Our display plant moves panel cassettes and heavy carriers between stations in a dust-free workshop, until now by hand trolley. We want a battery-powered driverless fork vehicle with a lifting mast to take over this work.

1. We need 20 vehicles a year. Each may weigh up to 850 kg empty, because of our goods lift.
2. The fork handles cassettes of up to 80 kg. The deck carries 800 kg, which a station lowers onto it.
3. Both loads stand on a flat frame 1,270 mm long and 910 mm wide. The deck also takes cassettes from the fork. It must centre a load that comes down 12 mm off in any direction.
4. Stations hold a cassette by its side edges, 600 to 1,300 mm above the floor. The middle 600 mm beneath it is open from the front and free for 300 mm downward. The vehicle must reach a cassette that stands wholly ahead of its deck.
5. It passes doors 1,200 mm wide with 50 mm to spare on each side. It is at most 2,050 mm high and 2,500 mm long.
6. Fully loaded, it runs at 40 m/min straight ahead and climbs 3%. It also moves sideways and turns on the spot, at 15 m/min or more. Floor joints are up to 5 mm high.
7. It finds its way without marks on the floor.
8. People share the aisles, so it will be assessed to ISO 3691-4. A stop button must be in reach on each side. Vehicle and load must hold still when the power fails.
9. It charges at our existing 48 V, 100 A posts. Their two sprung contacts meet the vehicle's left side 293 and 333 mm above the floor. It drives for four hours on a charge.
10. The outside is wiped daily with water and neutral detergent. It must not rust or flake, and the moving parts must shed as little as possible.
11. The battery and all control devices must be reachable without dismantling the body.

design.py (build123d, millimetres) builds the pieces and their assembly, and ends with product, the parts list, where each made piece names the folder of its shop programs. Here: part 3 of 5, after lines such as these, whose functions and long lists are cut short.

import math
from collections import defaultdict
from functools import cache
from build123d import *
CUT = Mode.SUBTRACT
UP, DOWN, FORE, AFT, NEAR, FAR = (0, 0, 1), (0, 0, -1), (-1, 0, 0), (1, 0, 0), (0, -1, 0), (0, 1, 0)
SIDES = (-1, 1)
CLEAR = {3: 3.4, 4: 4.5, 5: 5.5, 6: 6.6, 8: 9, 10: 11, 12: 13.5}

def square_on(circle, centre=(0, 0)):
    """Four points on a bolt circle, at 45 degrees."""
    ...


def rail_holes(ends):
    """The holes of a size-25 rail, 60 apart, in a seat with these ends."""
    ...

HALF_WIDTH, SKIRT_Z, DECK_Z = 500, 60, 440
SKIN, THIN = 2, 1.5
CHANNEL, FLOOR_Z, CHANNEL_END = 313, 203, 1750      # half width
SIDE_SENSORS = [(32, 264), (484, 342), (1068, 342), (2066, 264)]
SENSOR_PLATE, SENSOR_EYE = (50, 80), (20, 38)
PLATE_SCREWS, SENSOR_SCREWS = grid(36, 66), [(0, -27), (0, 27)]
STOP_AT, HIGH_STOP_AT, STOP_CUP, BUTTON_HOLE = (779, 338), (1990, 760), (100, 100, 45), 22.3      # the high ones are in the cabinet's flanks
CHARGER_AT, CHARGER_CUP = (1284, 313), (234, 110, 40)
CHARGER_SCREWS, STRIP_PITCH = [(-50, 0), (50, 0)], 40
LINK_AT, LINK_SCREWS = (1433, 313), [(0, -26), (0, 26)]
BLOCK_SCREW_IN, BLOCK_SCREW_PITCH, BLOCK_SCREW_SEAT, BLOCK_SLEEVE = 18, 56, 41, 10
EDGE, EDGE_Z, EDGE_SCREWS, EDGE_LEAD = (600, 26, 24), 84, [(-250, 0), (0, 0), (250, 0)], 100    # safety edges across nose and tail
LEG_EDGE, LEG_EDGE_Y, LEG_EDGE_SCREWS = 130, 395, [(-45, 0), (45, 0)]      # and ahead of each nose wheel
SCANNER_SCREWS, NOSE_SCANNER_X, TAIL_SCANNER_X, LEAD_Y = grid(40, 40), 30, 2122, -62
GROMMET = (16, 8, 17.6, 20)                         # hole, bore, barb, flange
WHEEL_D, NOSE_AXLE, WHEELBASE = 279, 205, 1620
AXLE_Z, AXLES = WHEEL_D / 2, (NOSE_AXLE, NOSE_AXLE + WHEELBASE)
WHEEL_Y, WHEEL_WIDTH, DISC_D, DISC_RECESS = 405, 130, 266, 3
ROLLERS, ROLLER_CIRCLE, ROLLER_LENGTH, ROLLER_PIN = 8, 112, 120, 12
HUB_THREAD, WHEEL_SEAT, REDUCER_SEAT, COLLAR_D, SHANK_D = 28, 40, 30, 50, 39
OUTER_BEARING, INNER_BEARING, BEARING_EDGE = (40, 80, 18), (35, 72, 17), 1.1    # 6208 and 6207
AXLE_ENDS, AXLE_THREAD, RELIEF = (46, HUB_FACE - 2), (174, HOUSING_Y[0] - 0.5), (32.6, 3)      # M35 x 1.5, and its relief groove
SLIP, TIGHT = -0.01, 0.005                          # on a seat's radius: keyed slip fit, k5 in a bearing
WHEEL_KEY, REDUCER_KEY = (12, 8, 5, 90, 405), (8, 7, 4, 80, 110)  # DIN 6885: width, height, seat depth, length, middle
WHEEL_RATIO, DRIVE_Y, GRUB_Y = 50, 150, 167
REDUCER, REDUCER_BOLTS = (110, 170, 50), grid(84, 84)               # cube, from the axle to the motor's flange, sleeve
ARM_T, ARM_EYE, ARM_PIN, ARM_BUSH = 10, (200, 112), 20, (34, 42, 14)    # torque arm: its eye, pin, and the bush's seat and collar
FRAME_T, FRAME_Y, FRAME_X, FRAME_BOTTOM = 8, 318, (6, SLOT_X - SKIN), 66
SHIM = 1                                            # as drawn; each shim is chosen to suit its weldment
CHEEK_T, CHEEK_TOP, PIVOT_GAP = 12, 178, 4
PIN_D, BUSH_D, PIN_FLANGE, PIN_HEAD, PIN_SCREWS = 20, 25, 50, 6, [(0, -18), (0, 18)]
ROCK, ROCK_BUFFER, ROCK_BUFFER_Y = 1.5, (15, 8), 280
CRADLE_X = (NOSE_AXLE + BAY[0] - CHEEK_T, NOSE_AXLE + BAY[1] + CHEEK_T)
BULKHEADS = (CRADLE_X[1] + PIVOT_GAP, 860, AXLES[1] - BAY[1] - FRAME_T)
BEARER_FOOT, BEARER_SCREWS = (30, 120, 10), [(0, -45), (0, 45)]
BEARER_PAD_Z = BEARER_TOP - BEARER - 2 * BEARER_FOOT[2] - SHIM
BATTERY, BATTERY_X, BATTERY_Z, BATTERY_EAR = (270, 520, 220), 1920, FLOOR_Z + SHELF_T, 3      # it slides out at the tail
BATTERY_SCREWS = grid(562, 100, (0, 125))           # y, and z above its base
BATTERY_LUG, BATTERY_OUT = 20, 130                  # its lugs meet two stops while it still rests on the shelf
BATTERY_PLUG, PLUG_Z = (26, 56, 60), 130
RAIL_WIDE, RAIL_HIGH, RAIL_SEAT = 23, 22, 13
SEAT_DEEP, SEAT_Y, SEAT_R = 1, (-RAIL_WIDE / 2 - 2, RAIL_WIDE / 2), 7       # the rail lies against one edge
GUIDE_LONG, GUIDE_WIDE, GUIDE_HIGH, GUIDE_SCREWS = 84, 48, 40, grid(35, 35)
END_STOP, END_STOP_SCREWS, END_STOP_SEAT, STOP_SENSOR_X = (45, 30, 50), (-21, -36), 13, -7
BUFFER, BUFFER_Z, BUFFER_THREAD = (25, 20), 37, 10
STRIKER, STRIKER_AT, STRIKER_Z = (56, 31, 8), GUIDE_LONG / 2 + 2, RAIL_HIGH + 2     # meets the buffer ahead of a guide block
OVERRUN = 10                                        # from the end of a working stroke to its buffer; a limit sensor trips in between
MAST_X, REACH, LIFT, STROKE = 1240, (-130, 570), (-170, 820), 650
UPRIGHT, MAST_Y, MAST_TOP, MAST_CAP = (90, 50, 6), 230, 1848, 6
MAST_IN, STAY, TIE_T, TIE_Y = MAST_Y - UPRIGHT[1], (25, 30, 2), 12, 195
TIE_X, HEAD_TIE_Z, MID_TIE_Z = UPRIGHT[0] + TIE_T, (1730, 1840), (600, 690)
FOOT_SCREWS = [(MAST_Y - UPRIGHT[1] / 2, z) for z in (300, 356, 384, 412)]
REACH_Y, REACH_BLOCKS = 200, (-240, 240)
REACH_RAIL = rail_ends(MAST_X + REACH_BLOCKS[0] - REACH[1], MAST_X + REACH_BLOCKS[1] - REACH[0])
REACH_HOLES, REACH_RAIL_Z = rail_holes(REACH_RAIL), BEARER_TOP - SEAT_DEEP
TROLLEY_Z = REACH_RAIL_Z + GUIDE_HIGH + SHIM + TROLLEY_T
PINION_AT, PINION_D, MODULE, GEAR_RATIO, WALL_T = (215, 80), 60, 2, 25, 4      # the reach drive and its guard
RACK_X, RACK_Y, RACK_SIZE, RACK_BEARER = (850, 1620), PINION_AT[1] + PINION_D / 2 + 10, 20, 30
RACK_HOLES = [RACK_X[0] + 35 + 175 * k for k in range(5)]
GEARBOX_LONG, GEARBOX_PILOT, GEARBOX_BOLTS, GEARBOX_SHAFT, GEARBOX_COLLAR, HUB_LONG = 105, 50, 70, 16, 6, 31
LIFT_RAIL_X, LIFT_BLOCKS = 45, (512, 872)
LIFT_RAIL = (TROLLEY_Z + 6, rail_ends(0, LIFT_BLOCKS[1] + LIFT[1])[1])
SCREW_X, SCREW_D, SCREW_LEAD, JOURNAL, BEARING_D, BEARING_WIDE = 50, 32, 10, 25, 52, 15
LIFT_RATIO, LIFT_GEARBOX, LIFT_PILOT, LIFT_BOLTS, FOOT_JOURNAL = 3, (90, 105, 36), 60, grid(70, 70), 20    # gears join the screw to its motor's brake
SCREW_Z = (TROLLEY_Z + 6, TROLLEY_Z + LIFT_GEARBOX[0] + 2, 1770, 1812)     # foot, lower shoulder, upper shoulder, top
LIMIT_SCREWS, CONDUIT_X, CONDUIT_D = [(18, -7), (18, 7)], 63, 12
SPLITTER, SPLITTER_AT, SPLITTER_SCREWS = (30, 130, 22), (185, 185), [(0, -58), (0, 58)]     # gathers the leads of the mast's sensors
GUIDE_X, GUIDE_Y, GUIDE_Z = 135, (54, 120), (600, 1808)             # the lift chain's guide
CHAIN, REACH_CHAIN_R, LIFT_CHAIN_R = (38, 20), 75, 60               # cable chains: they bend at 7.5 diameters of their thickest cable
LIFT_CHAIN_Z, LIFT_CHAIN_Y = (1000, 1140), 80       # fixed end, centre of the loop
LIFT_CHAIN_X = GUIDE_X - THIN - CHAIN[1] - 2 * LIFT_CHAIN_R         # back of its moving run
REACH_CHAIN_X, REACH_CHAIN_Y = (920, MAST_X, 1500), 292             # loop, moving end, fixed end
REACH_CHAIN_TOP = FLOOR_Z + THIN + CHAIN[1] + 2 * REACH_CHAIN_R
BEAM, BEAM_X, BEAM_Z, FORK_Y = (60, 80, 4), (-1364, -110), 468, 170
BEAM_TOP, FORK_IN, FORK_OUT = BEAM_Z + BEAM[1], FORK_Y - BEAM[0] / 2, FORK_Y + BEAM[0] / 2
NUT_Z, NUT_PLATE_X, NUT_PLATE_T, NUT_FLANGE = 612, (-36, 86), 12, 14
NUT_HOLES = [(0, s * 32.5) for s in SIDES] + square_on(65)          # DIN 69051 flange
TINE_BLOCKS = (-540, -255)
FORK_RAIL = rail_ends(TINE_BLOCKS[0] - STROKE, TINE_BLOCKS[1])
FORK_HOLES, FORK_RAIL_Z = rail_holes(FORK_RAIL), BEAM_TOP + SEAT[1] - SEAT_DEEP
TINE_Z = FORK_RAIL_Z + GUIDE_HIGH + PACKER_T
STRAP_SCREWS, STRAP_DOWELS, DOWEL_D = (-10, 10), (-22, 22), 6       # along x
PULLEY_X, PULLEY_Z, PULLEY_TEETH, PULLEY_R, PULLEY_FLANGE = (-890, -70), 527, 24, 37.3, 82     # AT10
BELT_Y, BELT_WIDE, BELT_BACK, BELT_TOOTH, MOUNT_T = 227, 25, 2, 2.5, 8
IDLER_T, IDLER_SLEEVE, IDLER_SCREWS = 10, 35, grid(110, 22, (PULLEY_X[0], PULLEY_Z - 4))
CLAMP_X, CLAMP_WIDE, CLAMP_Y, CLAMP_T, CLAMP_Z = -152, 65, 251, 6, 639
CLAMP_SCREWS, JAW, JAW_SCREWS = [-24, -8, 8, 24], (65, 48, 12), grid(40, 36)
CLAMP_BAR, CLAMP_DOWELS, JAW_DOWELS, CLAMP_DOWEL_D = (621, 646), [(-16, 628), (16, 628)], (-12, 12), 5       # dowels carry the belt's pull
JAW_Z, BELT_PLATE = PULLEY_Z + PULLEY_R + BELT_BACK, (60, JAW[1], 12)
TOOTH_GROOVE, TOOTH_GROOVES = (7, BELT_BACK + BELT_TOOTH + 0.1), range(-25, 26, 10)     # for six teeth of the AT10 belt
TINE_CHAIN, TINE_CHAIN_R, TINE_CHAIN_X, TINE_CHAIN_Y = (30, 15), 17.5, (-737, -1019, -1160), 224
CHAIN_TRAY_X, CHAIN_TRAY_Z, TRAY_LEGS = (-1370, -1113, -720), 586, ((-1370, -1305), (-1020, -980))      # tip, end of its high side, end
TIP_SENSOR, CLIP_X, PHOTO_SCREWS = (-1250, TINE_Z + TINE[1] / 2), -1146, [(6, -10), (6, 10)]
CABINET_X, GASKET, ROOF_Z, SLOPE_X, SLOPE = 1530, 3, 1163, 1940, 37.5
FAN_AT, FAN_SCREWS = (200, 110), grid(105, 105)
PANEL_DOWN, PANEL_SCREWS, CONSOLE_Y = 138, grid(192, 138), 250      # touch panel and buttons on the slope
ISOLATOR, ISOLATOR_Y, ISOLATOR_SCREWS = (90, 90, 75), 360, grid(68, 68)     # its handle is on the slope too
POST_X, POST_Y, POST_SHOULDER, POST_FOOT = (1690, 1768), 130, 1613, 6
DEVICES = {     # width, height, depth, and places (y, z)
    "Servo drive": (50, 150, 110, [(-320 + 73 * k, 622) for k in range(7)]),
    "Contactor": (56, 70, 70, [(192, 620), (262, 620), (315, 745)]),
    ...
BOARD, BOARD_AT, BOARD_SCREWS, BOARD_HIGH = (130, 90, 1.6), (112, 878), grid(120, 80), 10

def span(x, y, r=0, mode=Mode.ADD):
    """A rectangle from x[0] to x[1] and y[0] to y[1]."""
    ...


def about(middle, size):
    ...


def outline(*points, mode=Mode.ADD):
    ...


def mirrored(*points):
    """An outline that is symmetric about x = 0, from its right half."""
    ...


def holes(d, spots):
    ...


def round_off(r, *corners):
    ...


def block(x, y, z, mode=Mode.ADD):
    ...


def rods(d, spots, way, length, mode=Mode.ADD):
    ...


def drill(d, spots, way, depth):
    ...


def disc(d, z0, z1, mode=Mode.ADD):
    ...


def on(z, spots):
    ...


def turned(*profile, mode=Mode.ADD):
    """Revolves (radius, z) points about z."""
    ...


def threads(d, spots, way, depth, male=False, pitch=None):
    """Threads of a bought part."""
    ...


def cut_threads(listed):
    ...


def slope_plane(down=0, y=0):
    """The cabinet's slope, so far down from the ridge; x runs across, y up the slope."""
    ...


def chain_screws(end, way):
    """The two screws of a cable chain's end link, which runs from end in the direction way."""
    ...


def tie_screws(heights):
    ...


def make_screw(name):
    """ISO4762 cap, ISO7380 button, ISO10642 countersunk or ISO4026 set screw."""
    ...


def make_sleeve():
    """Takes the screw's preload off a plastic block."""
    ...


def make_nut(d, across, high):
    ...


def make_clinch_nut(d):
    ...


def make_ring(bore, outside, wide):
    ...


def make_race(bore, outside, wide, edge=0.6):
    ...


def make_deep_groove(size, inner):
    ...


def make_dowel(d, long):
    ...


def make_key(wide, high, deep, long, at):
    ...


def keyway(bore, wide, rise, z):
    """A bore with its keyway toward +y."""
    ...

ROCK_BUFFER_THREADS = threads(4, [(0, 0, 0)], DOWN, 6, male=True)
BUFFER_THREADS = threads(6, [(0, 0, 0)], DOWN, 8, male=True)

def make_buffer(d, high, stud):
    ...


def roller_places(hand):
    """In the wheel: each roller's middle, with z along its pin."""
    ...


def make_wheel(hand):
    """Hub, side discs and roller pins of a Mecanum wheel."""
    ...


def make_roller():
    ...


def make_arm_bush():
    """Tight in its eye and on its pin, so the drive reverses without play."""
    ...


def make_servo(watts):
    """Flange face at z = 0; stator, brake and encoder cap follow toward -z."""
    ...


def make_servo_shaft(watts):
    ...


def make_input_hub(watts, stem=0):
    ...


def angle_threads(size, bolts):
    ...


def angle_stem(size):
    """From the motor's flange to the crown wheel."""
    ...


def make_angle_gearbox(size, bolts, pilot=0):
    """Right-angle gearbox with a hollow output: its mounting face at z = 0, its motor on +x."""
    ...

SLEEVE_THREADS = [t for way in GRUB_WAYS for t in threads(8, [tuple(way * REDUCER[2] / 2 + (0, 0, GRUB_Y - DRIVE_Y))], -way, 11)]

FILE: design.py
def make_hollow_shaft(size, bore, key, collar=0, set_screws=()):
    cube, _, sleeve = size
    with BuildPart() as p:
        disc(sleeve, -cube, collar)
        disc(sleeve + 20, *about(-cube / 2, 50))
        keyway(bore, key, key / 4 + 1.3, (-cube, collar))
        cut_threads(set_screws)
    return p.part


GEARBOX_THREADS = threads(5, on(0, square_on(GEARBOX_BOLTS)), DOWN, 12) + threads(4, on(-GEARBOX_LONG, square_on(70)), UP, 12)
OUTPUT_END = GEARBOX_COLLAR + HUB_LONG - 1
OUTPUT_THREADS = threads(5, [(0, 0, OUTPUT_END)], DOWN, 14)


def make_gearbox():
    """Size-60 planetary reducer with a square flange and heavy output bearings: its output face at z = 0."""
    gears = 35 - GEARBOX_LONG
    with BuildPart() as p:
        disc(60, -GEARBOX_LONG, 0)
        for z, long in ((-GEARBOX_LONG, 24), (-16, 16)):
            with BuildSketch(Plane.XY.offset(z)):
                RectangleRounded(60, 60, 4)
            extrude(amount=long)
        disc(GEARBOX_PILOT, 0, GEARBOX_COLLAR - 1)
        disc(20.1, -20, GEARBOX_COLLAR, CUT)
        disc(34.1, gears - 0.05, -19.95, CUT)
        disc(27.1, -GEARBOX_LONG, gears, CUT)
        disc(33.1, *about(18 - GEARBOX_LONG, 8.1), CUT)
        disc(50, -GEARBOX_LONG, 3.5 - GEARBOX_LONG, CUT)
        cut_threads(GEARBOX_THREADS)
    return p.part


def make_gearbox_shaft():
    gears, r, end = 35 - GEARBOX_LONG, GEARBOX_SHAFT / 2, OUTPUT_END
    with BuildPart() as p:
        turned((0, gears), (17, gears), (17, -20), (10, -20), (10, GEARBOX_COLLAR), (r, GEARBOX_COLLAR), (r, end - 0.5), (r - 0.5, end), (0, end))
        block((-2.5, 2.5), (0, r + 2), (end - 27, end - 2))
        cut_threads(OUTPUT_THREADS)
    return p.part


def make_pinion():
    """Module 2, 30 teeth; z as on its gearbox."""
    teeth, end = round(PINION_D / MODULE), GEARBOX_COLLAR + HUB_LONG
    r = PINION_D / 2
    with BuildPart() as p:
        with BuildSketch(Plane.XY.offset(15)):
            Circle(r - 1.25 * MODULE)
            with PolarLocations(0, teeth, 90):
                outline((r - 3, -1.8), (r - 1, -1.7), (r, -1.4), (r + MODULE, -0.55), (r + MODULE, 0.55), (r, 1.4), (r - 1, 1.7), (r - 3, 1.8))
        extrude(amount=RACK_SIZE - 1)
        disc(30, GEARBOX_COLLAR, end)
        keyway(GEARBOX_SHAFT, 5, 2.3, (GEARBOX_COLLAR, end))
    return p.part


def make_rack():
    """Its teeth point to -y; a gap lies at the pinion."""
    step, line = math.pi * MODULE, -10
    first = (MAST_X + PINION_AT[0] - RACK_X[0]) % step + RACK_X[0] - step
    gaps = [first + step * k for k in range(int((RACK_X[1] - first) / step) + 2)]
    with BuildPart() as p:
        with BuildSketch():
            span(RACK_X, (line - MODULE, line - MODULE + RACK_SIZE))
            tip, root = line - MODULE, line + 1.25 * MODULE
            comb = [(x + u, y) for x in gaps for u, y in ((-2.4, tip), (-0.76, root), (0.76, root), (2.4, tip))]
            outline(*comb, (comb[-1][0], tip - 1), (comb[0][0], tip - 1), mode=CUT)
            holes(CLEAR[5], [(x, 0) for x in RACK_HOLES])
        extrude(amount=RACK_SIZE)
        drill(9.5, [(x, 0, 14) for x in RACK_HOLES], UP, 6)
    return p.part


# ---------------------------------------------------------------- bought: guides, ball screw, belts, chains

def rail_section(play=0):
    half = RAIL_WIDE / 2 + play
    mirrored((half, 0), (half, 7), (half - 3, 10), (half - 3, 14), (half, 17), (half, RAIL_HIGH + play))


def make_rail(ends):
    spots = rail_holes(ends)
    with BuildPart() as p:
        with BuildSketch(Plane.YZ.offset(ends[0] + SEAT_R + 1)):
            rail_section()
        extrude(amount=ends[1] - ends[0] - 2 * (SEAT_R + 1))
        drill(7, [(x, 0, 0) for x in spots], UP, RAIL_HIGH)
        drill(11, [(x, 0, RAIL_SEAT) for x in spots], UP, RAIL_HIGH)
    return p.part


GUIDE_THREADS = threads(6, on(GUIDE_HIGH, GUIDE_SCREWS), DOWN, 8)
GUIDE_STEEL = 58


def guide_length(x0, x1, inset):
    with BuildSketch(Plane.YZ.offset(x0)) as rail:
        rail_section(0.04)
    block((x0, x1), about(0, GUIDE_WIDE - 2 * inset), (5.5, GUIDE_HIGH - inset))
    extrude(rail.sketch, amount=x1 - x0, mode=CUT)


def make_guide_block():
    with BuildPart() as p:
        guide_length(-GUIDE_STEEL / 2, GUIDE_STEEL / 2, 0)
        cut_threads(GUIDE_THREADS)
    return p.part


def make_guide_cap():
    with BuildPart() as p:
        guide_length(GUIDE_STEEL / 2, GUIDE_LONG / 2, 0.6)
    return p.part


SCREW_THREADS = threads(JOURNAL, [(0, 0, SCREW_Z[3])], DOWN, 14, male=True, pitch=1.5)


def make_ball_screw():
    """Its keyed foot slides in the gearbox, so it can grow downward."""
    (foot, low, high, top), j, r, slip = SCREW_Z, JOURNAL / 2, SCREW_D / 2, FOOT_JOURNAL / 2 + SLIP
    with BuildPart() as p:
        turned((0, foot), (slip - 1, foot), (slip, foot + 1), (slip, low), (r, low), (r, high), (j, high), (j, top), (0, top))
        block((-3, 3), (0, FOOT_JOURNAL / 2 + 2.5), (foot + 6, low - 10))
    return p.part


def make_ball_nut():
    with BuildPart() as p:
        with BuildSketch():
            Circle(40)
            Rectangle(62, 80, mode=Mode.INTERSECT)
            holes(CLEAR[8], NUT_HOLES)
        extrude(amount=-NUT_FLANGE)
        disc(50, -90, 0)
        disc(SCREW_D + 0.08, -90, 0, CUT)
    return p.part


def lock_nut_threads(d):
    return threads(d, [(0, 0, 0)], UP, 9, pitch=1.5)


def make_lock_nut(d, outside):
    r = outside / 2
    with BuildPart() as p:
        turned((0, 0), (r - 3, 0), (r, 2), (r, 9), (0, 9))
        with Locations((0, 0, 4.5)), PolarLocations(r, 4):
            Box(4, 5, 9, mode=CUT)
        cut_threads(lock_nut_threads(d))
    return p.part


def toothed(r, teeth, groove, deep, z0, z1):
    with BuildSketch(Plane.XY.offset(z0)) as rim:
        Circle(r)
        with PolarLocations(r, teeth):
            Rectangle(2 * deep, groove, mode=CUT)
    extrude(rim.sketch, amount=z1 - z0)


def belt_loop(a, ra, b, rb, mode=Mode.ADD):
    """The area inside a belt over two wheels."""
    run = Vector(b) - Vector(a)
    lean = math.degrees(math.acos((ra - rb) / run.length))
    u, v = (run.normalized().rotate(Axis.Z, s * lean) for s in SIDES)
    with BuildSketch() as area:
        with BuildLine():
            Line(Vector(a) + u * ra, Vector(b) + u * rb)
            ThreePointArc(Vector(b) + u * rb, Vector(b) + run.normalized() * rb, Vector(b) + v * rb)
            Line(Vector(b) + v * rb, Vector(a) + v * ra)
            ThreePointArc(Vector(a) + v * ra, Vector(a) - run.normalized() * ra, Vector(a) + u * ra)
        make_face()
    add(area.sketch, mode=mode)


def fork_pulley():
    """z counts outward from the beam's side."""
    a, b = about(BELT_Y - FORK_OUT, BELT_WIDE + 3)
    toothed(PULLEY_R, PULLEY_TEETH, 5, 2.5, a, b)
    disc(PULLEY_FLANGE, a - 2, a)
    turned((0, b), (PULLEY_FLANGE / 2, b), (PULLEY_FLANGE / 2, b + 2), (33, b + 2), (32, b + 3), (22, b + 3), (21, b + 2), (0, b + 2))


def make_drive_pulley():
    end = GEARBOX_COLLAR + HUB_LONG
    with BuildPart() as p:
        fork_pulley()
        disc(30, GEARBOX_COLLAR, 12)
        disc(24, end, end + 10, CUT)
        keyway(GEARBOX_SHAFT, 5, 2.3, (GEARBOX_COLLAR, end))
    return p.part


def make_idler_pulley():
    with BuildPart() as p:
        fork_pulley()
        disc(22.1, 0, 50, CUT)
        disc(28.1, 15.95, 31.05, CUT)
    return p.part


def make_idler_sleeve():
    with BuildPart() as p:
        disc(22, IDLER_T, IDLER_SLEEVE)
        disc(28, 16, 31)
        disc(10.2, 0, IDLER_SLEEVE, CUT)
    return p.part


def make_fork_belt():
    a, b = [(x, PULLEY_Z) for x in PULLEY_X]
    teeth = range(CLAMP_X + TOOTH_GROOVES[-1] + 40, PULLEY_X[0] + 15, -10)[::-1]
    with BuildPart() as p:
        with BuildSketch():
            belt_loop(a, PULLEY_R + BELT_BACK, b, PULLEY_R + BELT_BACK)
            belt_loop(a, PULLEY_R, b, PULLEY_R, CUT)
            for s in SIDES:
                root, tip = PULLEY_Z + s * PULLEY_R, PULLEY_Z + s * (PULLEY_R - BELT_TOOTH)
                comb = [(x + u, z) for x in teeth for u, z in ((-3.4, root), (-2.4, tip), (2.4, tip), (3.4, root))]
                outline(*comb, (comb[-1][0], root + s), (comb[0][0], root + s))
        extrude(amount=BELT_WIDE / 2, both=True)
    return p.part


CHAIN_THREADS = threads(3, [(x, 0, 0) for x in chain_screws(0, 1)], UP, 3)
CHAIN_RUNS = {  # size, link pitch, the fixed run, and as much of the moving run as never bends
    "Reach": (CHAIN, 30, REACH_CHAIN_X[2] - REACH_CHAIN_X[0], REACH_CHAIN_X[1] - REACH_CHAIN_X[0] - (REACH[1] + OVERRUN) / 2),
    "Lift": (CHAIN, 30, LIFT_CHAIN_Z[1] - LIFT_CHAIN_Z[0], LIFT_CHAIN_Z[1] - NUT_Z - NUT_PLATE_T - 8 - (LIFT[1] + OVERRUN) / 2),
    "Fork": (TINE_CHAIN, 17, TINE_CHAIN_X[0] - TINE_CHAIN_X[2], TINE_CHAIN_X[0] - TINE_CHAIN_X[1])}


def make_chain(size, link, long):
    """A straight run of cable chain along x; its steel end link, to which the cables are tied, is screwed down on z = 0."""
    wide, high = size
    with BuildPart() as p:
        block((0, long), about(0, wide), (0, high))
        block((0, long), about(0, wide - 6), (3, high - 3), CUT)
        for x in range(32, int(long) - link // 2, link):
            block((x, x + 0.45 * link), about(0, wide - 6), (0, high), CUT)
            for s in SIDES:
                block((x - 1, x), (s * (wide / 2 - 1), s * wide / 2), (0, high), CUT)
        cut_threads(CHAIN_THREADS)
    return p.part


def make_grommet(t):
    hole, bore, barb, flange = (d / 2 for d in GROMMET)
    with BuildPart() as p:
        turned((bore, -3), (hole - 1, -3), (barb, 0), (hole, 0), (hole, t), (flange, t), (flange, t + 2), (bore, t + 2))
    return p.part


# ---------------------------------------------------------------- bought: electrics

def make_battery():
    """Ears, handles and the socket are on its rear face, and two lugs at its front corners."""
    (long, wide, high), rear = BATTERY, BATTERY[0] / 2
    with BuildPart() as p:
        with BuildSketch():
            RectangleRounded(long, wide, 8)
        extrude(amount=high)
        with BuildSketch(Plane.YZ.offset(rear)):
            span(about(0, wide + 66), about(125, 130), 6)
            holes(CLEAR[6], BATTERY_SCREWS)
        extrude(amount=-BATTERY_EAR)
        block((-rear, BATTERY_LUG - rear), about(0, wide + 2 * BATTERY_LUG), (0, 10))
        block((rear, rear + BATTERY_PLUG[0] + 6), about(0, BATTERY_PLUG[1] + 6), (PLUG_Z - 40, PLUG_Z + 12))
        block(about(rear + 3 + BATTERY_PLUG[0] / 2, BATTERY_PLUG[0]), about(0, BATTERY_PLUG[1]), (PLUG_Z, PLUG_Z + 12), CUT)
        for s in SIDES:
            with BuildSketch(Plane.XZ.offset(s * 170)):
                span((rear - 20, rear + 42), about(125, 140), 15)
                span((rear, rear + 30), about(125, 116), 5, CUT)
            extrude(amount=8, both=True)
    return p.part


ISOLATOR_THREADS = threads(4, on(0, ISOLATOR_SCREWS), DOWN, 10)


def make_isolator():
    w, h, deep = ISOLATOR
    with BuildPart() as p:
        with BuildSketch():
            RectangleRounded(w, h, 5)
        extrude(amount=-deep)
        block((-4, 4), (-4, 4), (-20, 0), CUT)
        cut_threads(ISOLATOR_THREADS)
    return p.part


def make_isolator_handle():
    """It takes a padlock when off."""
    with BuildPart() as p:
        with BuildSketch():
            RectangleRounded(*ISOLATOR[:2], 5)
            holes(CLEAR[4], ISOLATOR_SCREWS)
        extrude(amount=3)
        disc(66, 3, 14)
        block((-7, 7), (-33, 33), (14, 34))
        drill(7, [(-7, 20, 25)], AFT, 14)
        block((-4, 4), (-4, 4), (-20, 0))
    return p.part


ANTENNA_THREADS = threads(16, [(0, 0, 0)], DOWN, 14, male=True, pitch=1.5)
ANTENNA_NUT_THREADS = threads(16, [(0, 0, 0)], UP, 5, pitch=1.5)


def make_antenna():
    with BuildPart() as p:
        turned((0, 0), (22, 0), (22, 8), (18, 12), (17, 40), (12, 45), (0, 45))
        cut_threads(ANTENNA_THREADS)
    return p.part


def make_splitter():
    wide, long, high = SPLITTER
    with BuildPart() as p:
        with BuildSketch():
            RectangleRounded(wide, long, 4)
            holes(CLEAR[4], SPLITTER_SCREWS)
        extrude(amount=4)
        block(about(0, wide), about(0, long - 26), (4, high - 6))
        rods(10, [(0, 14 * k - 42, high - 6) for k in range(7)], UP, 6)
    return p.part


def make_device(name):
    """A control unit with a mounting tab and a terminal strip at top and bottom."""
    w, h, d, _ = DEVICES[name]
    with BuildPart() as p:
        with BuildSketch():
            RectangleRounded(w, h, 3)
        extrude(amount=d)
        with BuildSketch():
            RectangleRounded(20, h + 28, 3)
            holes(CLEAR[4], [(0, s * (h / 2 + 7)) for s in SIDES])
        extrude(amount=2)
        for s in SIDES:
            block(about(0, w - 10), (s * (h / 2 - 22), s * (h / 2 - 6)), (d, d + 8))
        if d > 90:
            with Locations((w / 2, 0, 22)), Locations(*[(0, 0, 9 * k) for k in range(8)]):
                Box(12, h - 16, 5, mode=CUT)
    return p.part


def post_threads(d, high):
    return threads(d, [(0, 0, 0)], DOWN, 6, male=True) + threads(d, [(0, 0, high)], DOWN, min(high - 2, 12))


def make_post(d, across, high):
    """Hexagon spacer with a stud below and a thread above."""
    with BuildPart() as p:
        with BuildSketch():
            RegularPolygon(across / 2, 6, major_radius=False)
        extrude(amount=high)
        cut_threads(post_threads(d, high))
    return p.part


SIDE_SENSOR_THREADS = threads(3, on(0, SENSOR_SCREWS), DOWN, 6)


def make_side_sensor():
    with BuildPart() as p:
        block((-11, 11), (-31, 31), (-24, 0))
        block(about(0, SENSOR_EYE[0]), about(0, SENSOR_EYE[1]), (0, SKIN + 1))
        drill(10, [(0, s * 9, SKIN + 1) for s in SIDES], DOWN, 1)
        cut_threads(SIDE_SENSOR_THREADS)
    return p.part


def make_photo_sensor():
    with BuildPart() as p:
        with BuildSketch():
            RectangleRounded(21, 32, 3)
            holes(CLEAR[3], PHOTO_SCREWS)
        extrude(amount=12)
        drill(8, [(-10.5, s * 6, 6) for s in SIDES], AFT, 1)
    return p.part


def make_limit_sensor():
    with BuildPart() as p:
        with BuildSketch():
            span((-6, 26), (-12, 12), 2)
            holes(CLEAR[3], LIMIT_SCREWS)
        extrude(amount=12)
        drill(6, [(-6, 0, 6)], AFT, 1)
    return p.part


def make_cable_clip():
    with BuildPart() as p:
        block((-10, 10), (-14, 14), (0, 3))
        block((-6, 6), (-6, 6), (3, 10))
        drill(5, [(-6, 0, 6)], AFT, 12)
    return p.part


SCANNER_THREADS = threads(3, on(0, SCANNER_SCREWS), UP, 7)


def make_scanner():
    with BuildPart() as p:
        with BuildSketch():
            RectangleRounded(50, 50, 4)
        extrude(amount=35)
        turned((0, 35), (24, 35), (21, 62), (23, 62), (23, 68), (21, 70), (0, 70))
        cut_threads(SCANNER_THREADS)
    return p.part


def edge_threads(spots):
    return threads(4, on(0, spots), UP, 6)


def make_safety_edge(long, spots, gland):
    """A rubber contact profile on its carrier rail, with a gland for the lead."""
    _, wide, high = EDGE
    with BuildPart() as p:
        with BuildSketch(Plane.YZ):
            span(about(0, wide), (0, high))
            round_off(wide / 2 - 2, *[(s * wide / 2, high) for s in SIDES])
        extrude(amount=long / 2, both=True)
        rods(9.6, [(gland, 0, 0)], DOWN, 10)
        cut_threads(edge_threads(spots))
    return p.part


GUARD_T = 2
BUTTON_THREADS = threads(22, [(0, 0, 0)], DOWN, 14, male=True, pitch=1)
CONTACT_THREADS = threads(22, [(0, 0, 0)], DOWN, 12, pitch=1)


def make_stop_button():
    with BuildPart() as p:
        turned((0, 0), (15, 0), (15, 12), (11, 12), (11, 20), (20, 20), (20, 27), (16, 31), (8, 33), (0, 33.5))
        cut_threads(BUTTON_THREADS)
    return p.part


def make_key_switch():
    with BuildPart() as p:
        turned((0, 0), (15, 0), (15, 8), (11, 12), (0, 12))
        block((-1.2, 1.2), (-10, 10), (12, 30))
        cut_threads(BUTTON_THREADS)
    return p.part


def make_contact_block():
    with BuildPart() as p:
        disc(32, -16, 0)
        block((-15, 15), (-20, 20), (-46, -16))
        disc(22, -15, 0, CUT)
    return p.part


def make_button_guard():
    with BuildPart() as p:
        turned((BUTTON_HOLE / 2, 0), (36, 0), (39, 36), (37.5, 38), (35, 38), (33, GUARD_T), (BUTTON_HOLE / 2, GUARD_T))
        block((-45, -20), (-19, 19), (10, 40), CUT)
        block((-15, 15), (-45, -20), (24, 40), CUT)
    return p.part


def make_charging_plate():
    with BuildPart() as p:
        with BuildSketch():
            Rectangle(214, 94)
        extrude(amount=10)
        with BuildSketch(Plane.XY.offset(10)):
            Rectangle(214, 94)
        with BuildSketch(Plane.XY.offset(26)):
            Rectangle(134, 66)
        loft()
        for s in SIDES:
            block((-90, 90), about(s * 5.5, 3), (17, 26), CUT)
            block((-64, 64), about(s * STRIP_PITCH / 2, 20), (22, 26), CUT)
            drill(8, [(0, s * STRIP_PITCH / 2, 0)], UP, 26)
        drill(CLEAR[5], on(0, CHARGER_SCREWS), UP, 26)
        drill(12, on(16, CHARGER_SCREWS), UP, 10)
    return p.part


def make_charging_strip():
    with BuildPart() as p:
        block((-64, 64), (-10, 10), (22, 27))
        disc(8, -16, 22)
        disc(13, -6, 0)
        with Locations((0, 0, 27)), GridLocations(50, 1, 3, 1):
            Cylinder(5.5, 1.2, mode=CUT)
            Cylinder(2, 5, mode=CUT)
    return p.part


def make_link():
    with BuildPart() as p:
        with BuildSketch():
            RectangleRounded(22, 62, 2)
            holes(CLEAR[3], LINK_SCREWS)
        extrude(amount=5)
        block((-6.5, 6.5), (-18, 18), (3, 5), CUT)
    return p.part


def make_slab(w, h, high):
    with BuildPart() as p:
        block(about(0, w), about(0, h), (0, high))
    return p.part


def make_touch_panel():
    with BuildPart() as p:
        with BuildSketch():
            RectangleRounded(206, 152, 6)
            holes(CLEAR[4], PANEL_SCREWS)
        extrude(amount=4)
        block((-88, 88), (-61, 61), (-35, 0))
        block((-77, 77), (-45, 45), (3, 4), CUT)
    return p.part


FAN_THREADS = threads(4, on(0, FAN_SCREWS), DOWN, 10)

def make_fan():
    with BuildPart() as p:
        with BuildSketch():
            RectangleRounded(120, 120, 6)
            holes(114, [(0, 0)])
            Circle(22)
            with PolarLocations(39, 7):
                Rectangle(42, 12, rotation=20)
        extrude(amount=-25)
        cut_threads(FAN_THREADS)
    return p.part


# ---------------------------------------------------------------- pieces

INOX, S235, ALU = "stainless steel 304", "mild steel S235", "aluminium 6061-T6"
BRUSHED, POWDER, BLACK, STEEL = "stainless steel", "grey paint", "black plastic", "steel"
MAKERS, PIECES = {}, {}


def made(material, finish, *names):
    for name in names:
        folder = name.lower().replace(" ", "_")
        MAKERS[name], PIECES[name] = globals()["make_" + folder], {"folder": folder, "material": material, "finish": finish}


def bought(name, sold_as, finish, grams, maker, *sizes, **more):
    MAKERS[name], PIECES[name] = lambda: maker(*sizes), {"bought": sold_as, "finish": finish, **({"grams": grams} if grams else {}), **more}


def screws(sold_as, *names):
    for name in names:
        bought(name, sold_as, BRUSHED, None, make_screw, sold_as)


made(S235, POWDER, "Frame side", "Bulkhead", "End bulkhead", "Rib", "Gusset", "Deck plate", "Bearer pad",
     "Drive plate", "Arm plate", "Drive gusset", "Torque pin", "Front cheek", "Rear cheek", "Stop lug", "Apron stay", "Battery post", "Battery shelf", "Battery stop")
made(S235, "zinc steel", "Torque arm", "Axle cover")
made(S235, "blackened steel", "Axle spacer")
made("alloy steel 42CrMo4", "blackened steel", "Axle")
made("steel C45", "blackened steel", "Rocker pin")
made("phosphor bronze", "bronze", "Rocker bush")
made("stainless steel 303", BRUSHED, "Hub cap")
made(INOX, BRUSHED, "Near skin", "Far skin", "Nose plate", "Nose facet", "Lamp ledge", "Button cup", "Charger cup", "Sensor plate", "Channel tray",
     "Nose apron", "Door hook", "Tail skin", "Near cabinet side", "Far cabinet side", "Cabinet front", "Cabinet roof", "Cabinet back", "Cabinet door", "Pocket wall",
     "Pocket plate", "Pocket bracket", "Roof beam", "Post foot", "Post face", "Post band", "Window liner", "Hood floor", "Hood", "Laser plate")
made(INOX, BRUSHED, "Trolley plate", "Trolley web", "Trolley wall", "Striker", "Chain lug", "Near upright", "Far upright", "Upright cap", "Mast stay",
     "Tie lug", "Head tie", "Mid tie", "Chain guide", "Bearing cover", "Pinion guard", "Block shim", "Bearer shim",
     "Rail bearer", "Bearer foot", "Rack bearer")
made(INOX, BRUSHED, "Carriage cheek", "Nut plate", "Nut rib", "Lift chain lug", "Near beam", "Far beam", "Cross tube", "Tip plate", "Rail seat",
     "Gearbox plate", "Idler plate", "Chain tray", "Lift flag", "Near tine", "Far tine", "Tine cap", "Tine chain lug", "Mid strap", "Root strap",
     "Idler nut plate", "Clamp spacer", "Clamp plate", "Belt jaw", "Sensor bracket", "Tine tab")
made(ALU, "aluminium", "End stop", "Axle housing", "Head block", "Tine packer", "Near pad", "Far pad", "Belt plate")
made("rubber NBR", "#c9a79c rubber", "Near facing", "Far facing")
made("acetal (POM)", "white plastic", "End block", "Side block")
made("acrylic", "#cfe4ff plastic", "Nose lens", "Tail lens")
made("foam", "black rubber", "Cabinet gasket")
made("aluminium 5052-H32", "aluminium", "Backplate", "Near brace", "Far brace")
made("FR4", "green plastic", "Interface board")
made(S235, POWDER, "Nose rib", "Nose flange")

MECANUM = "Mecanum wheel 279 mm, 8 polyurethane rollers on sealed ball bearings, 500 kg"
WHEEL_REDUCER = f"right-angle planetary reducer size 110, {WHEEL_RATIO}:1, hollow shaft 30, 240 Nm, 480 Nm peak"
BEVEL_GEARBOX = f"spiral bevel gearbox size 90, {LIFT_RATIO}:1, hollow shaft 20, 40 Nm"
GEARBOX = f"precision planetary gearbox size 60, {GEAR_RATIO}:1, shaft 16, 60 Nm, 108 Nm peak, 1.5 kN radial"
BIG_SERVO = "servo motor 48 V 750 W, 2.4 Nm, 3000 rpm, with 24 V brake and absolute encoder"
SMALL_SERVO = "servo motor 48 V 400 W, 1.27 Nm, 3000 rpm, with 24 V brake and absolute encoder"
GUIDE = "linear guide: rail HGR25 with sealed HGH25CA blocks"     # ordered with thin dense chrome plating, at least 20 kN a block
RACK = "rack and pinion set, module 2, 30 teeth, thin dense chrome plated, at least 1.5 kN"
BALL_SCREW, IDLER = "ball screw 32 x 10 with flanged nut, machined ends, thin dense chrome plated, at least 15 kN", "idler pulley AT10, 24 teeth, with sealed ball bearings"
CHARGER, LINK = "charging contact plate 48 V 100 A", "infrared docking link 24 V"
PACK = "lithium iron phosphate battery 48 V 80 Ah, with protection board, thermistors and 175 A quick plug"
MAIN_SWITCH, AERIAL = "two-pole DC isolator 160 A for a panel, with lockable handle", "stub antenna 2.4 and 5 GHz with its nut"
bought("Left wheel", MECANUM, "aluminium", 9000, make_wheel, -1)
bought("Right wheel", MECANUM, "aluminium", 9000, make_wheel, 1)
bought("Roller", MECANUM, "#9a8a1e rubber", 520, make_roller)
for name, number, size, grams in (("Outer", 6208, OUTER_BEARING, 370), ("Inner", 6207, INNER_BEARING, 290)):
    sold_as = "sealed deep-groove ball bearing {}-2RS, {} x {} x {}".format(number, *size)
    bought(name + " axle bearing", sold_as, STEEL, round(0.6 * grams), make_deep_groove, size, False)
    bought(name + " axle bearing ring", sold_as, STEEL, round(0.4 * grams), make_deep_groove, size, True)
bought("Axle nut", "bearing lock nut KMK 7, M35 x 1.5, with its own locking device", STEEL, 60, make_lock_nut, INNER_BEARING[0], 52, threads=lock_nut_threads(INNER_BEARING[0]))
bought("Wheel key", "parallel key DIN 6885 A 12x8x90", STEEL, None, make_key, *WHEEL_KEY)
bought("Reducer key", "parallel key DIN 6885 A 8x7x80", STEEL, None, make_key, *REDUCER_KEY)
bought("Wheel reducer", WHEEL_REDUCER, "aluminium", 7200, make_angle_gearbox, REDUCER, REDUCER_BOLTS, threads=angle_threads(REDUCER, REDUCER_BOLTS))
bought("Reducer sleeve", WHEEL_REDUCER, STEEL, 1900, make_hollow_shaft, REDUCER, REDUCER_SEAT, REDUCER_KEY[0], AXLE_THREAD[0] - DRIVE_Y, SLEEVE_THREADS, threads=SLEEVE_THREADS)
bought("Reducer input", WHEEL_REDUCER, STEEL, 400, make_input_hub, 750, angle_stem(REDUCER))
bought("Arm bush", "polyurethane torque arm bush 20 x 34, 90 Shore A", "#c8401e plastic", 25, make_arm_bush, material="TPU")
bought("Lift gearbox", BEVEL_GEARBOX, "aluminium", 3100, make_angle_gearbox, LIFT_GEARBOX, LIFT_BOLTS, LIFT_PILOT, threads=angle_threads(LIFT_GEARBOX, LIFT_BOLTS))
bought("Lift gearbox sleeve", BEVEL_GEARBOX, STEEL, 1000, make_hollow_shaft, LIFT_GEARBOX, FOOT_JOURNAL, 6)
bought("Lift gearbox input", BEVEL_GEARBOX, STEEL, 250, make_input_hub, 750, angle_stem(LIFT_GEARBOX))
bought("Big servo", BIG_SERVO, "black paint", 2600, make_servo, 750)
bought("Big servo rotor", BIG_SERVO, STEEL, 700, make_servo_shaft, 750)
bought("Small servo", SMALL_SERVO, "black paint", 1500, make_servo, 400)
bought("Small servo rotor", SMALL_SERVO, STEEL, 350, make_servo_shaft, 400)
bought("Gearbox", GEARBOX, "aluminium", 1050, make_gearbox, threads=GEARBOX_THREADS)
bought("Gearbox shaft", GEARBOX, STEEL, 420, make_gearbox_shaft, threads=OUTPUT_THREADS)
bought("Gearbox input", GEARBOX, STEEL, 90, make_input_hub, 400)
bought("Shaft washer", "shaft end washer 5.5 x 20 x 2", BRUSHED, None, make_ring, 5.5, 20, 2)
bought("Rack", RACK, "chrome", 2100, make_rack)
bought("Pinion", RACK, "chrome", 450, make_pinion)
bought("Reach rail", GUIDE, STEEL, 4250, make_rail, REACH_RAIL)
bought("Lift rail", GUIDE, STEEL, 4750, make_rail, LIFT_RAIL)
bought("Fork rail", GUIDE, STEEL, 3450, make_rail, FORK_RAIL)
bought("Guide block", GUIDE, STEEL, 470, make_guide_block, threads=GUIDE_THREADS)
bought("Guide cap", GUIDE, "#1c8a52 plastic", 20, make_guide_cap)
bought("Buffer", "rubber buffer 15 x 8, stud M4", "black rubber", 4, make_buffer, *ROCK_BUFFER, ROCK_BUFFER_THREADS, threads=ROCK_BUFFER_THREADS)
for name in ("Stop buffer", "Lift buffer"):
    bought(name, "polyurethane buffer 25 x 20, stud M6, 12 J", "black rubber", 20, make_buffer, *BUFFER, BUFFER_THREADS, threads=BUFFER_THREADS)
bought("Ball screw", BALL_SCREW, "chrome", 8600, make_ball_screw, threads=SCREW_THREADS)
bought("Ball nut", BALL_SCREW, "chrome", 950, make_ball_nut)
bought("Lock nut", "bearing lock nut KMK 5, M25 x 1.5, with its own locking device", STEEL, 30, make_lock_nut, JOURNAL, 38, threads=lock_nut_threads(JOURNAL))
bought("Head bearing", "angular contact ball bearing 7205", STEEL, 90, make_race, 33.7, BEARING_D, BEARING_WIDE)
bought("Head bearing inner", "angular contact ball bearing 7205", STEEL, 40, make_race, JOURNAL, 33.6, BEARING_WIDE)
bought("Drive pulley", "timing pulley AT10, 24 teeth, bore 16 with keyway", "aluminium", 340, make_drive_pulley)
bought("Idler pulley", IDLER, "aluminium", 330, make_idler_pulley)
bought("Idler sleeve", IDLER, STEEL, 90, make_idler_sleeve)
bought("Fork belt", "timing belt 25 AT10 / 1880, steel-corded polyurethane", "white plastic", 300, make_fork_belt, material="TPU")
for name, (size, link, fixed, moving) in CHAIN_RUNS.items():
    sold_as = f"cable chain {size[0]} x {size[1]} with steel end links"
    bought(name + " chain", sold_as, BLACK, round(fixed / 2), make_chain, size, link, fixed, threads=CHAIN_THREADS)
    bought(name + " chain end", sold_as, BLACK, round(moving / 2), make_chain, size, link, moving, threads=CHAIN_THREADS)
for name, t in (("Thin grommet", THIN), ("Skin grommet", SKIN), ("Hood grommet", 3), ("Post grommet", SKIN + POST_FOOT)):
    bought(name, f"push-in cable grommet {GROMMET[0]} x {t}", "black rubber", 2, make_grommet, t, material="rubber")
bought("Gasket spacer", f"spacer ring 6.6 x 14 x {GASKET}", BRUSHED, 3, make_ring, CLEAR[6], 14, GASKET)
bought("Guide spacer", "spacer sleeve 5.5 x 10 x 19.5", BRUSHED, 8, make_ring, CLEAR[5], 10, GUIDE_X - THIN - TIE_X - TIE_T)
bought("Rocker shim", f"shim ring DIN 988 20 x 28 x {SHIM}", STEEL, 2, make_ring, PIN_D, 28, SHIM)
bought("Clinch nut", "CLINCH M4", BRUSHED, None, make_clinch_nut, 4)
bought("Link nut", "CLINCH M3", BRUSHED, None, make_clinch_nut, 3)
bought("Charger nut", "CLINCH M5", BRUSHED, None, make_clinch_nut, 5)
for name in ("Cabinet nut", "Brace nut"):
    bought(name, "CLINCH M6", BRUSHED, None, make_clinch_nut, 6)
bought("Battery", PACK, "#27406e paint", 40000, make_battery)
bought("Battery plug", PACK, "blue plastic", 180, make_slab, *BATTERY_PLUG)
bought("Isolator", MAIN_SWITCH, "light grey plastic", 550, make_isolator, threads=ISOLATOR_THREADS)
bought("Isolator handle", MAIN_SWITCH, "red plastic", 90, make_isolator_handle)
bought("Antenna", AERIAL, BLACK, 70, make_antenna, threads=ANTENNA_THREADS)
bought("Antenna nut", AERIAL, "nickel", 8, make_nut, 16, 22, 5, threads=ANTENNA_NUT_THREADS)
bought("Sensor splitter", "sensor distribution box 24 V, six ways", BLACK, 110, make_splitter)
for name, sold_as, finish, grams in (
        ("Servo drive", "servo drive 48 V, 25 A, 60 A peak, with brake output, safe torque off and CAN", "dark grey plastic", 750),
        ("Contactor", "DC contactor 48 V 200 A, coil 24 V 4 W", BLACK, 450),
        ("Main fuse", "fuse 125 A 80 V in its holder", BLACK, 150),
        ("Fuse block", "covered two-pole fuse block 80 V 150 A, M8 studs, seven ways fused at 30 A", BLACK, 1100),
        ("Precharge unit", "precharge unit 48 V, 22 ohm, with its monitored relay", "aluminium", 150),
        ("Branch fuse", "fuse 16 A 80 V in its holder", "light grey plastic", 60),
        ("Logic fuse", "fuse 6.3 A 80 V in its holder", "light grey plastic", 60),
        ("Converter", "DC converter 48 V to 24 V, 15 A, with remote on and off", "aluminium", 900),
        ("Safety controller", "safety controller 24 V, two channels", "yellow plastic", 400),
        ("PLC", "PLC 24 V with CAN and Ethernet", "dark grey plastic", 500),
        ("Navigation computer", "fanless navigation computer 24 V 25 W", "black paint", 1200),
        ("Wireless client", "wireless client 24 V", "dark grey plastic", 200),
        ("Sounder", "sounder 24 V 2 W", BLACK, 80)):
    bought(name, sold_as, finish, grams, make_device, name)
bought("Board spacer", "hexagon spacer M3 x 10 with stud", "brass", 2, make_post, 3, 5.5, BOARD_HIGH, threads=post_threads(3, BOARD_HIGH))
bought("Side sensor", "time-of-flight distance sensor 24 V with safe outputs", BLACK, 45, make_side_sensor, threads=SIDE_SENSOR_THREADS)
bought("Photo sensor", "photoelectric sensor 24 V", "#1f78c8 plastic", 20, make_photo_sensor)
bought("Limit sensor", "photoelectric sensor 24 V with background suppression", BLACK, 15, make_limit_sensor)
bought("Cable clip", "self-adhesive cable clip", "white plastic", 2, make_cable_clip)
bought("Scanner", "safety laser scanner 24 V, 270 degrees, with data output", BLACK, 130, make_scanner, threads=SCANNER_THREADS)
for name, long, spots, gland in (("Safety edge", EDGE[0], EDGE_SCREWS, EDGE_LEAD), ("Leg edge", LEG_EDGE, LEG_EDGE_SCREWS, 0)):
    bought(name, f"safety edge {long} long on a carrier rail, 24 V", "black rubber", round(0.55 * long), make_safety_edge, long, spots, gland, threads=edge_threads(spots))
bought("Stop button", "emergency stop button 22 mm, head 40", "red plastic", 35, make_stop_button, threads=BUTTON_THREADS)
bought("Key switch", "key switch 22 mm", "chrome", 45, make_key_switch, threads=BUTTON_THREADS)
bought("Contact block", "contact block with ring nut, two contacts, 24 V 6 A", BLACK, 35, make_contact_block, threads=CONTACT_THREADS)
bought("Button guard", "guard ring for a 22 mm stop button", "yellow plastic", 25, make_button_guard)
bought("Charging plate", CHARGER, "#12a05a plastic", 480, make_charging_plate)
bought("Charging strip", CHARGER, "nickel", 130, make_charging_strip)
bought("Docking link", LINK, "#1f78c8 plastic", 20, make_link)
bought("Link window", LINK, BLACK, 2, make_slab, 13, 36, 2)
bought("LED module", "LED lamp module 24 V 1.5 W, blue-white", "white plastic", 12, make_slab, 50, 16, 8)
bought("Touch panel", "touch panel 7 inch, 24 V 8 W", BLACK, 600, make_touch_panel)
bought("Fan", "fan 120 mm, 24 V 4 W", BLACK, 160, make_fan, threads=FAN_THREADS)
bought("Block sleeve", f"flanged compression limiter M6, {BLOCK_SLEEVE} x {BLOCK_SCREW_SEAT}", BRUSHED, 15, make_sleeve)
bought("Idler washer", "ISO7089 M6", BRUSHED, None, make_ring, 6.4, 12, 1.6)
for name in ("Tie washer", "Bearer washer"):
    bought(name, "ISO7089 M8", BRUSHED, None, make_ring, 8.4, 16, 1.6)
for name, d, long in (("Strap dowel", DOWEL_D, 10), ("Clamp dowel", CLAMP_DOWEL_D, 16), ("Jaw dowel", CLAMP_DOWEL_D, 16)):
    bought(name, f"ISO2338 {d}x{long}", BRUSHED, None, make_dowel, d, long)
# Cap screws from M5 up are class 12.9, nickel-plated; the others are A2 stainless. All are set with medium thread lock.
screws("ISO4762 M12x35", "Hub screw")
screws("ISO4762 M10x40", "Housing screw")
screws("ISO4762 M10x35", "Idler screw")
screws("ISO4762 M8x30", "Head screw")
screws("ISO4762 M8x25", "Reducer screw", "Nut screw", "Lift gearbox screw", "Tie screw")
screws("ISO4762 M8x20", "Foot screw", "Bearer screw")
screws("ISO4762 M6x50", "Load block screw")
screws("ISO4762 M6x25", "Tine screw")
screws("ISO4762 M6x20", "Wheel motor screw", "Lift motor screw", "Rail screw", "Stop screw", "Trolley screw", "Carriage screw", "Cabinet screw")
screws("ISO4762 M6x16", "Backplate screw", "Clamp screw")
screws("ISO4762 M6x12", "Pin screw", "Shelf screw", "Battery screw", "Brace screw")
screws("ISO4762 M6x8", "Post screw")
screws("ISO4762 M5x30", "Guide screw")
screws("ISO4762 M5x25", "Charger screw")
screws("ISO4762 M5x20", "Rack screw")
screws("ISO4762 M5x12", "Shaft screw", "Cover screw")
screws("ISO4762 M4x16", "Servo screw")
screws("ISO4762 M3x16", "Sensor screw", "Limit screw")
screws("ISO4762 M3x6", "Chain screw", "Scanner screw", "Board screw")
screws("ISO4762 M3x5", "Short chain screw")
screws("ISO7380 M6x25", "Idler plate screw")
screws("ISO7380 M6x10", "Deck screw", "Tail screw")
screws("ISO7380 M5x25", "Jaw screw")
screws("ISO7380 M4x12", "Isolator screw", "Splitter screw")
screws("ISO7380 M4x10", "Fan screw", "Tail top screw", "Apron screw")
screws("ISO7380 M4x8", "Tray screw", "Panel screw", "Device screw")
screws("ISO7380 M4x6", "Plate screw", "Door screw", "Edge screw")
screws("ISO7380 M3x10", "Link screw", "Bracket screw")
screws("ISO7380 M3x6", "Side sensor screw", "Laser plate screw", "Tab screw")
screws("ISO10642 M6x16", "Clamp plate screw")
screws("ISO10642 M5x20", "Gearbox screw")
screws("ISO10642 M5x16", "Fork gearbox screw")
screws("ISO10642 M4x10", "Strap screw", "Pad screw")
screws("ISO10642 M3x8", "Laser screw")
screws("ISO4026 M8x10", "Grub screw")


# ---------------------------------------------------------------- placing

COPIES, BODIES = defaultdict(dict), {"chassis": []}


@cache
def shape(piece):
    return MAKERS[piece]()


def at(piece, places, body="chassis"):
    """Copies of a piece at these places, on one body or on a body each."""
    places = places if isinstance(places, list) else [places]
    bodies = [body] if isinstance(body, str) else body
    for k, place in enumerate(places):
        name = f"{piece}-{len(COPIES[piece]) + 1}"
        COPIES[piece][name] = place
        BODIES.setdefault(bodies[k * len(bodies) // len(places)], []).append(name)
    return [place * shape(piece) for place in places]


def frame(origin, z, y=UP):
    return Location(Plane(origin, x_dir=Vector(y).cross(Vector(z)), z_dir=z))


def lengthwise(y, x=0):
    """For a plate drawn in x and z; it lies on the near side of y."""
    return frame((x, y, 0), NEAR)


def both_sides(outer, t, x=0):
    return [lengthwise(t - outer, x), lengthwise(outer, x)]


def across(x, z=0):
    """For a plate drawn in y and z; it lies behind x."""
    return frame((x, 0, z), AFT)


def across_pair(x, t):
    return [frame((x + t, 0, 0), FORE), across(x)]


def level_pair(z, t):
    return [Location((0, 0, z + t), (180, 0, 0)), Pos(0, 0, z)]


def facing(side, x, y, z):
    """Upright, with z pointing out of that side."""
    return frame((x, side * y, z), (0, side, 0))


def heads(places, spots, z=0, under=False):
    """Screws at these spots of each place, their heads on z, or under it."""
    places = places if isinstance(places, list) else [places]
    return [p * Location((x, y, z), (180 * under, 0, 0)) for p in places for x, y in spots]


def shifted(places, z):
    return [p * Pos(0, 0, z) for p in places]


if __name__ == "__main__":
    HERE, MAST, CENTRE = Location(), Pos(MAST_X, 0, 0), [(0, 0)]
    corners = [(x, s) for x in AXLES for s in SIDES]
    CORNERS = [f"{side} {end}" for end in ("nose", "tail") for side in ("near", "far")]
    WHEELS, ROTORS, CARRIERS = [c + " wheel" for c in CORNERS], [c + " rotor" for c in CORNERS], ["cradle", "chassis"]
    ROLLS = [f"{c} roller {k + 1}" for c in CORNERS for k in range(ROLLERS)]
    axles = [facing(s, x, 0, AXLE_Z) for x, s in corners]
    hands = [-1, 1, 1, -1]      # like hands on the diagonals
    wheels = shifted(axles, WHEEL_Y)
    rollers = [w * r for w, hand in zip(wheels, hands) for r in roller_places(hand)]
    bays = [Location((x, 0, 0), (0, 0, turn)) for x, turn in zip(AXLES, (0, 180))]
    in_bays = lambda places: [bay * p for bay in bays for p in places]
    units = [(x, s, 1 if x == NOSE_AXLE else -1) for x, s in corners]       # each motor lies toward the middle of the vehicle
    reducers = [frame((x, s * DRIVE_Y, AXLE_Z), (0, s, 0), (0, 0, -s * t)) for x, s, t in units]
    wheel_motors = [frame((x + t * REDUCER[1], s * (DRIVE_Y - REDUCER[0] / 2), AXLE_Z), (-t, 0, 0), (0, -s, 0)) for x, s, t in units]
    arms = [frame((x, s * (DRIVE_Y + ARM_T / 2) + t * ARM_T / 2, AXLE_Z), (0, -t, 0)) for x, s, t in units]
    eyes = [facing(s, x + t * ARM_EYE[0], DRIVE_Y, ARM_EYE[1]) for x, s, t in units]
    pads = [Pos(x + FRAME_T / 2, s * REACH_Y, BEARER_PAD_Z) for s in SIDES for x in BULKHEADS]
    feet = shifted(pads, BEARER_FOOT[2] + SHIM)
    pivots = [frame((x, 0, AXLE_Z), way) for x, way in zip(CRADLE_X, (FORE, AFT))]
    lug_z = CHEEK_TOP + ROCK_BUFFER[1] + (ROCK_BUFFER_Y + ROCK_BUFFER[0] / 2 - 1) * math.sin(math.radians(ROCK))

    reach_rails = [Pos(0, s * REACH_Y, REACH_RAIL_Z) for s in SIDES]
    lift_rails = [MAST * Location(Plane((LIFT_RAIL_X, s * (MAST_IN + SEAT_DEEP), 0), x_dir=UP, z_dir=(0, -s, 0))) for s in SIDES]
    fork_rails = [MAST * Pos(0, s * FORK_Y, FORK_RAIL_Z) for s in SIDES]
    slides = ((reach_rails, REACH_RAIL, [MAST_X + x for x in REACH_BLOCKS], (0, 1)), (lift_rails, LIFT_RAIL, LIFT_BLOCKS, (1,)), (fork_rails, FORK_RAIL, TINE_BLOCKS, (0, 1)))
    guides = [r * Pos(x, 0, 0) for rails, _, blocks, _ in slides for r in rails for x in blocks]
    rail_screws = [heads(rails, [(x, 0) for x in spots], RAIL_SEAT) for rails, spots in ((reach_rails, REACH_HOLES), (lift_rails, rail_holes(LIFT_RAIL)), (fork_rails, FORK_HOLES))]
    stops = [r * Location((ends[k], 0, SEAT_DEEP), (0, 0, 180 * k)) for rails, ends, _, which in slides for r in rails for k in which]
    strikers = [r * frame((blocks[k] + SIDES[k] * STRIKER_AT, 0, 0), (SIDES[k], 0, 0)) for rails, _, blocks, which in slides for r in rails for k in which]
    ON_STOPS, ON_STRIKERS = ["chassis"] * 4 + ["mast"] * 2 + ["carriage"] * 4, ["mast"] * 4 + ["carriage"] * 2 + ["tines"] * 4
    WATCHED = (0, 3, 6, 9)      # one stop at each end of the reach and of the tines carries a limit sensor
    stop_sensors = [stops[k] * frame((STOP_SENSOR_X, END_STOP[1] / 2, BUFFER_Z), FAR) for k in WATCHED]

    gearboxes = [MAST * frame((*PINION_AT, TROLLEY_Z), DOWN, FAR), MAST * facing(-1, PULLEY_X[1], FORK_OUT, PULLEY_Z)]
    small_motors = [g * Location((0, 0, -GEARBOX_LONG), (0, 0, 90)) for g in gearboxes]
    SHAFTS, SMALL_ROTORS, DRIVEN = ["pinion", "fork pulley"], ["reach rotor", "fork rotor"], ["mast", "carriage"]
    lift_gearbox = MAST * frame((SCREW_X, 0, TROLLEY_Z), DOWN, NEAR)
    lift_motor = MAST * frame((SCREW_X + LIFT_GEARBOX[1], 0, TROLLEY_Z + LIFT_GEARBOX[0] / 2), FORE, NEAR)
    splitter = MAST * Pos(*SPLITTER_AT, TROLLEY_Z)
    mast_screws = (heads(MAST * across(UPRIGHT[0]), [(s * y, z) for s in SIDES for y, z in FOOT_SCREWS], TIE_T),
                   heads(MAST * across(TIE_X), tie_screws(MID_TIE_Z) + tie_screws(HEAD_TIE_Z), TIE_T))
    screw = MAST * Pos(SCREW_X, 0, 0)
    head_bearings = [screw * Pos(0, 0, SCREW_Z[2] + k * BEARING_WIDE) for k in range(2)]
    idler = MAST * facing(-1, PULLEY_X[0], FORK_OUT, PULLEY_Z)
    tines = [MAST * Pos(0, s * FORK_Y, TINE_Z) for s in SIDES]
    jaw = MAST * Pos(CLAMP_X, JAW[1] / 2 - CLAMP_Y, JAW_Z)
    clamp = MAST * lengthwise(-CLAMP_Y, CLAMP_X)
    chain_run = lambda origin, along, inward: Location(Plane(origin, x_dir=along, z_dir=inward))
    reach_chains = [[chain_run((REACH_CHAIN_X[2], s * REACH_CHAIN_Y, FLOOR_Z + THIN), FORE, UP),
                     chain_run((REACH_CHAIN_X[1], s * REACH_CHAIN_Y, REACH_CHAIN_TOP), FORE, DOWN)] for s in SIDES]
    reach_fixed, reach_moving = map(list, zip(*reach_chains))
    lift_chain = [chain_run((MAST_X + GUIDE_X - THIN, LIFT_CHAIN_Y, LIFT_CHAIN_Z[0]), UP, FORE),
                  chain_run((MAST_X + LIFT_CHAIN_X, LIFT_CHAIN_Y, NUT_Z + NUT_PLATE_T + 8), UP, AFT)]
    fork_chain = [chain_run((MAST_X + TINE_CHAIN_X[2], -TINE_CHAIN_Y, CHAIN_TRAY_Z), AFT, UP),
                  chain_run((MAST_X + TINE_CHAIN_X[1], -TINE_CHAIN_Y, CHAIN_TRAY_Z + TINE_CHAIN[1] + 2 * TINE_CHAIN_R), AFT, DOWN)]
    LINK_HOLES = [(x, 0) for x in chain_screws(0, 1)]

    side_sensors = [facing(s, x, HALF_WIDTH, z) for s in SIDES for x, z in SIDE_SENSORS]
    button_cups = [facing(s, STOP_AT[0], HALF_WIDTH - SKIN, STOP_AT[1]) for s in SIDES]
    high_cups = [facing(s, HIGH_STOP_AT[0], HALF_WIDTH - THIN, HIGH_STOP_AT[1]) for s in SIDES]
    buttons = shifted(button_cups, SKIN - STOP_CUP[2]) + [Location(slope_plane(PANEL_DOWN, -CONSOLE_Y))] + shifted(high_cups, SKIN - STOP_CUP[2])
    key_switch, touch_panel = Location(slope_plane(PANEL_DOWN, CONSOLE_Y)), Location(slope_plane(PANEL_DOWN))
    isolator = Location(slope_plane(PANEL_DOWN, ISOLATOR_Y))
    charger_cup = facing(-1, CHARGER_AT[0], HALF_WIDTH - SKIN, CHARGER_AT[1])
    charger, link = charger_cup * Pos(0, 0, SKIN - CHARGER_CUP[2]), facing(-1, LINK_AT[0], HALF_WIDTH, LINK_AT[1])
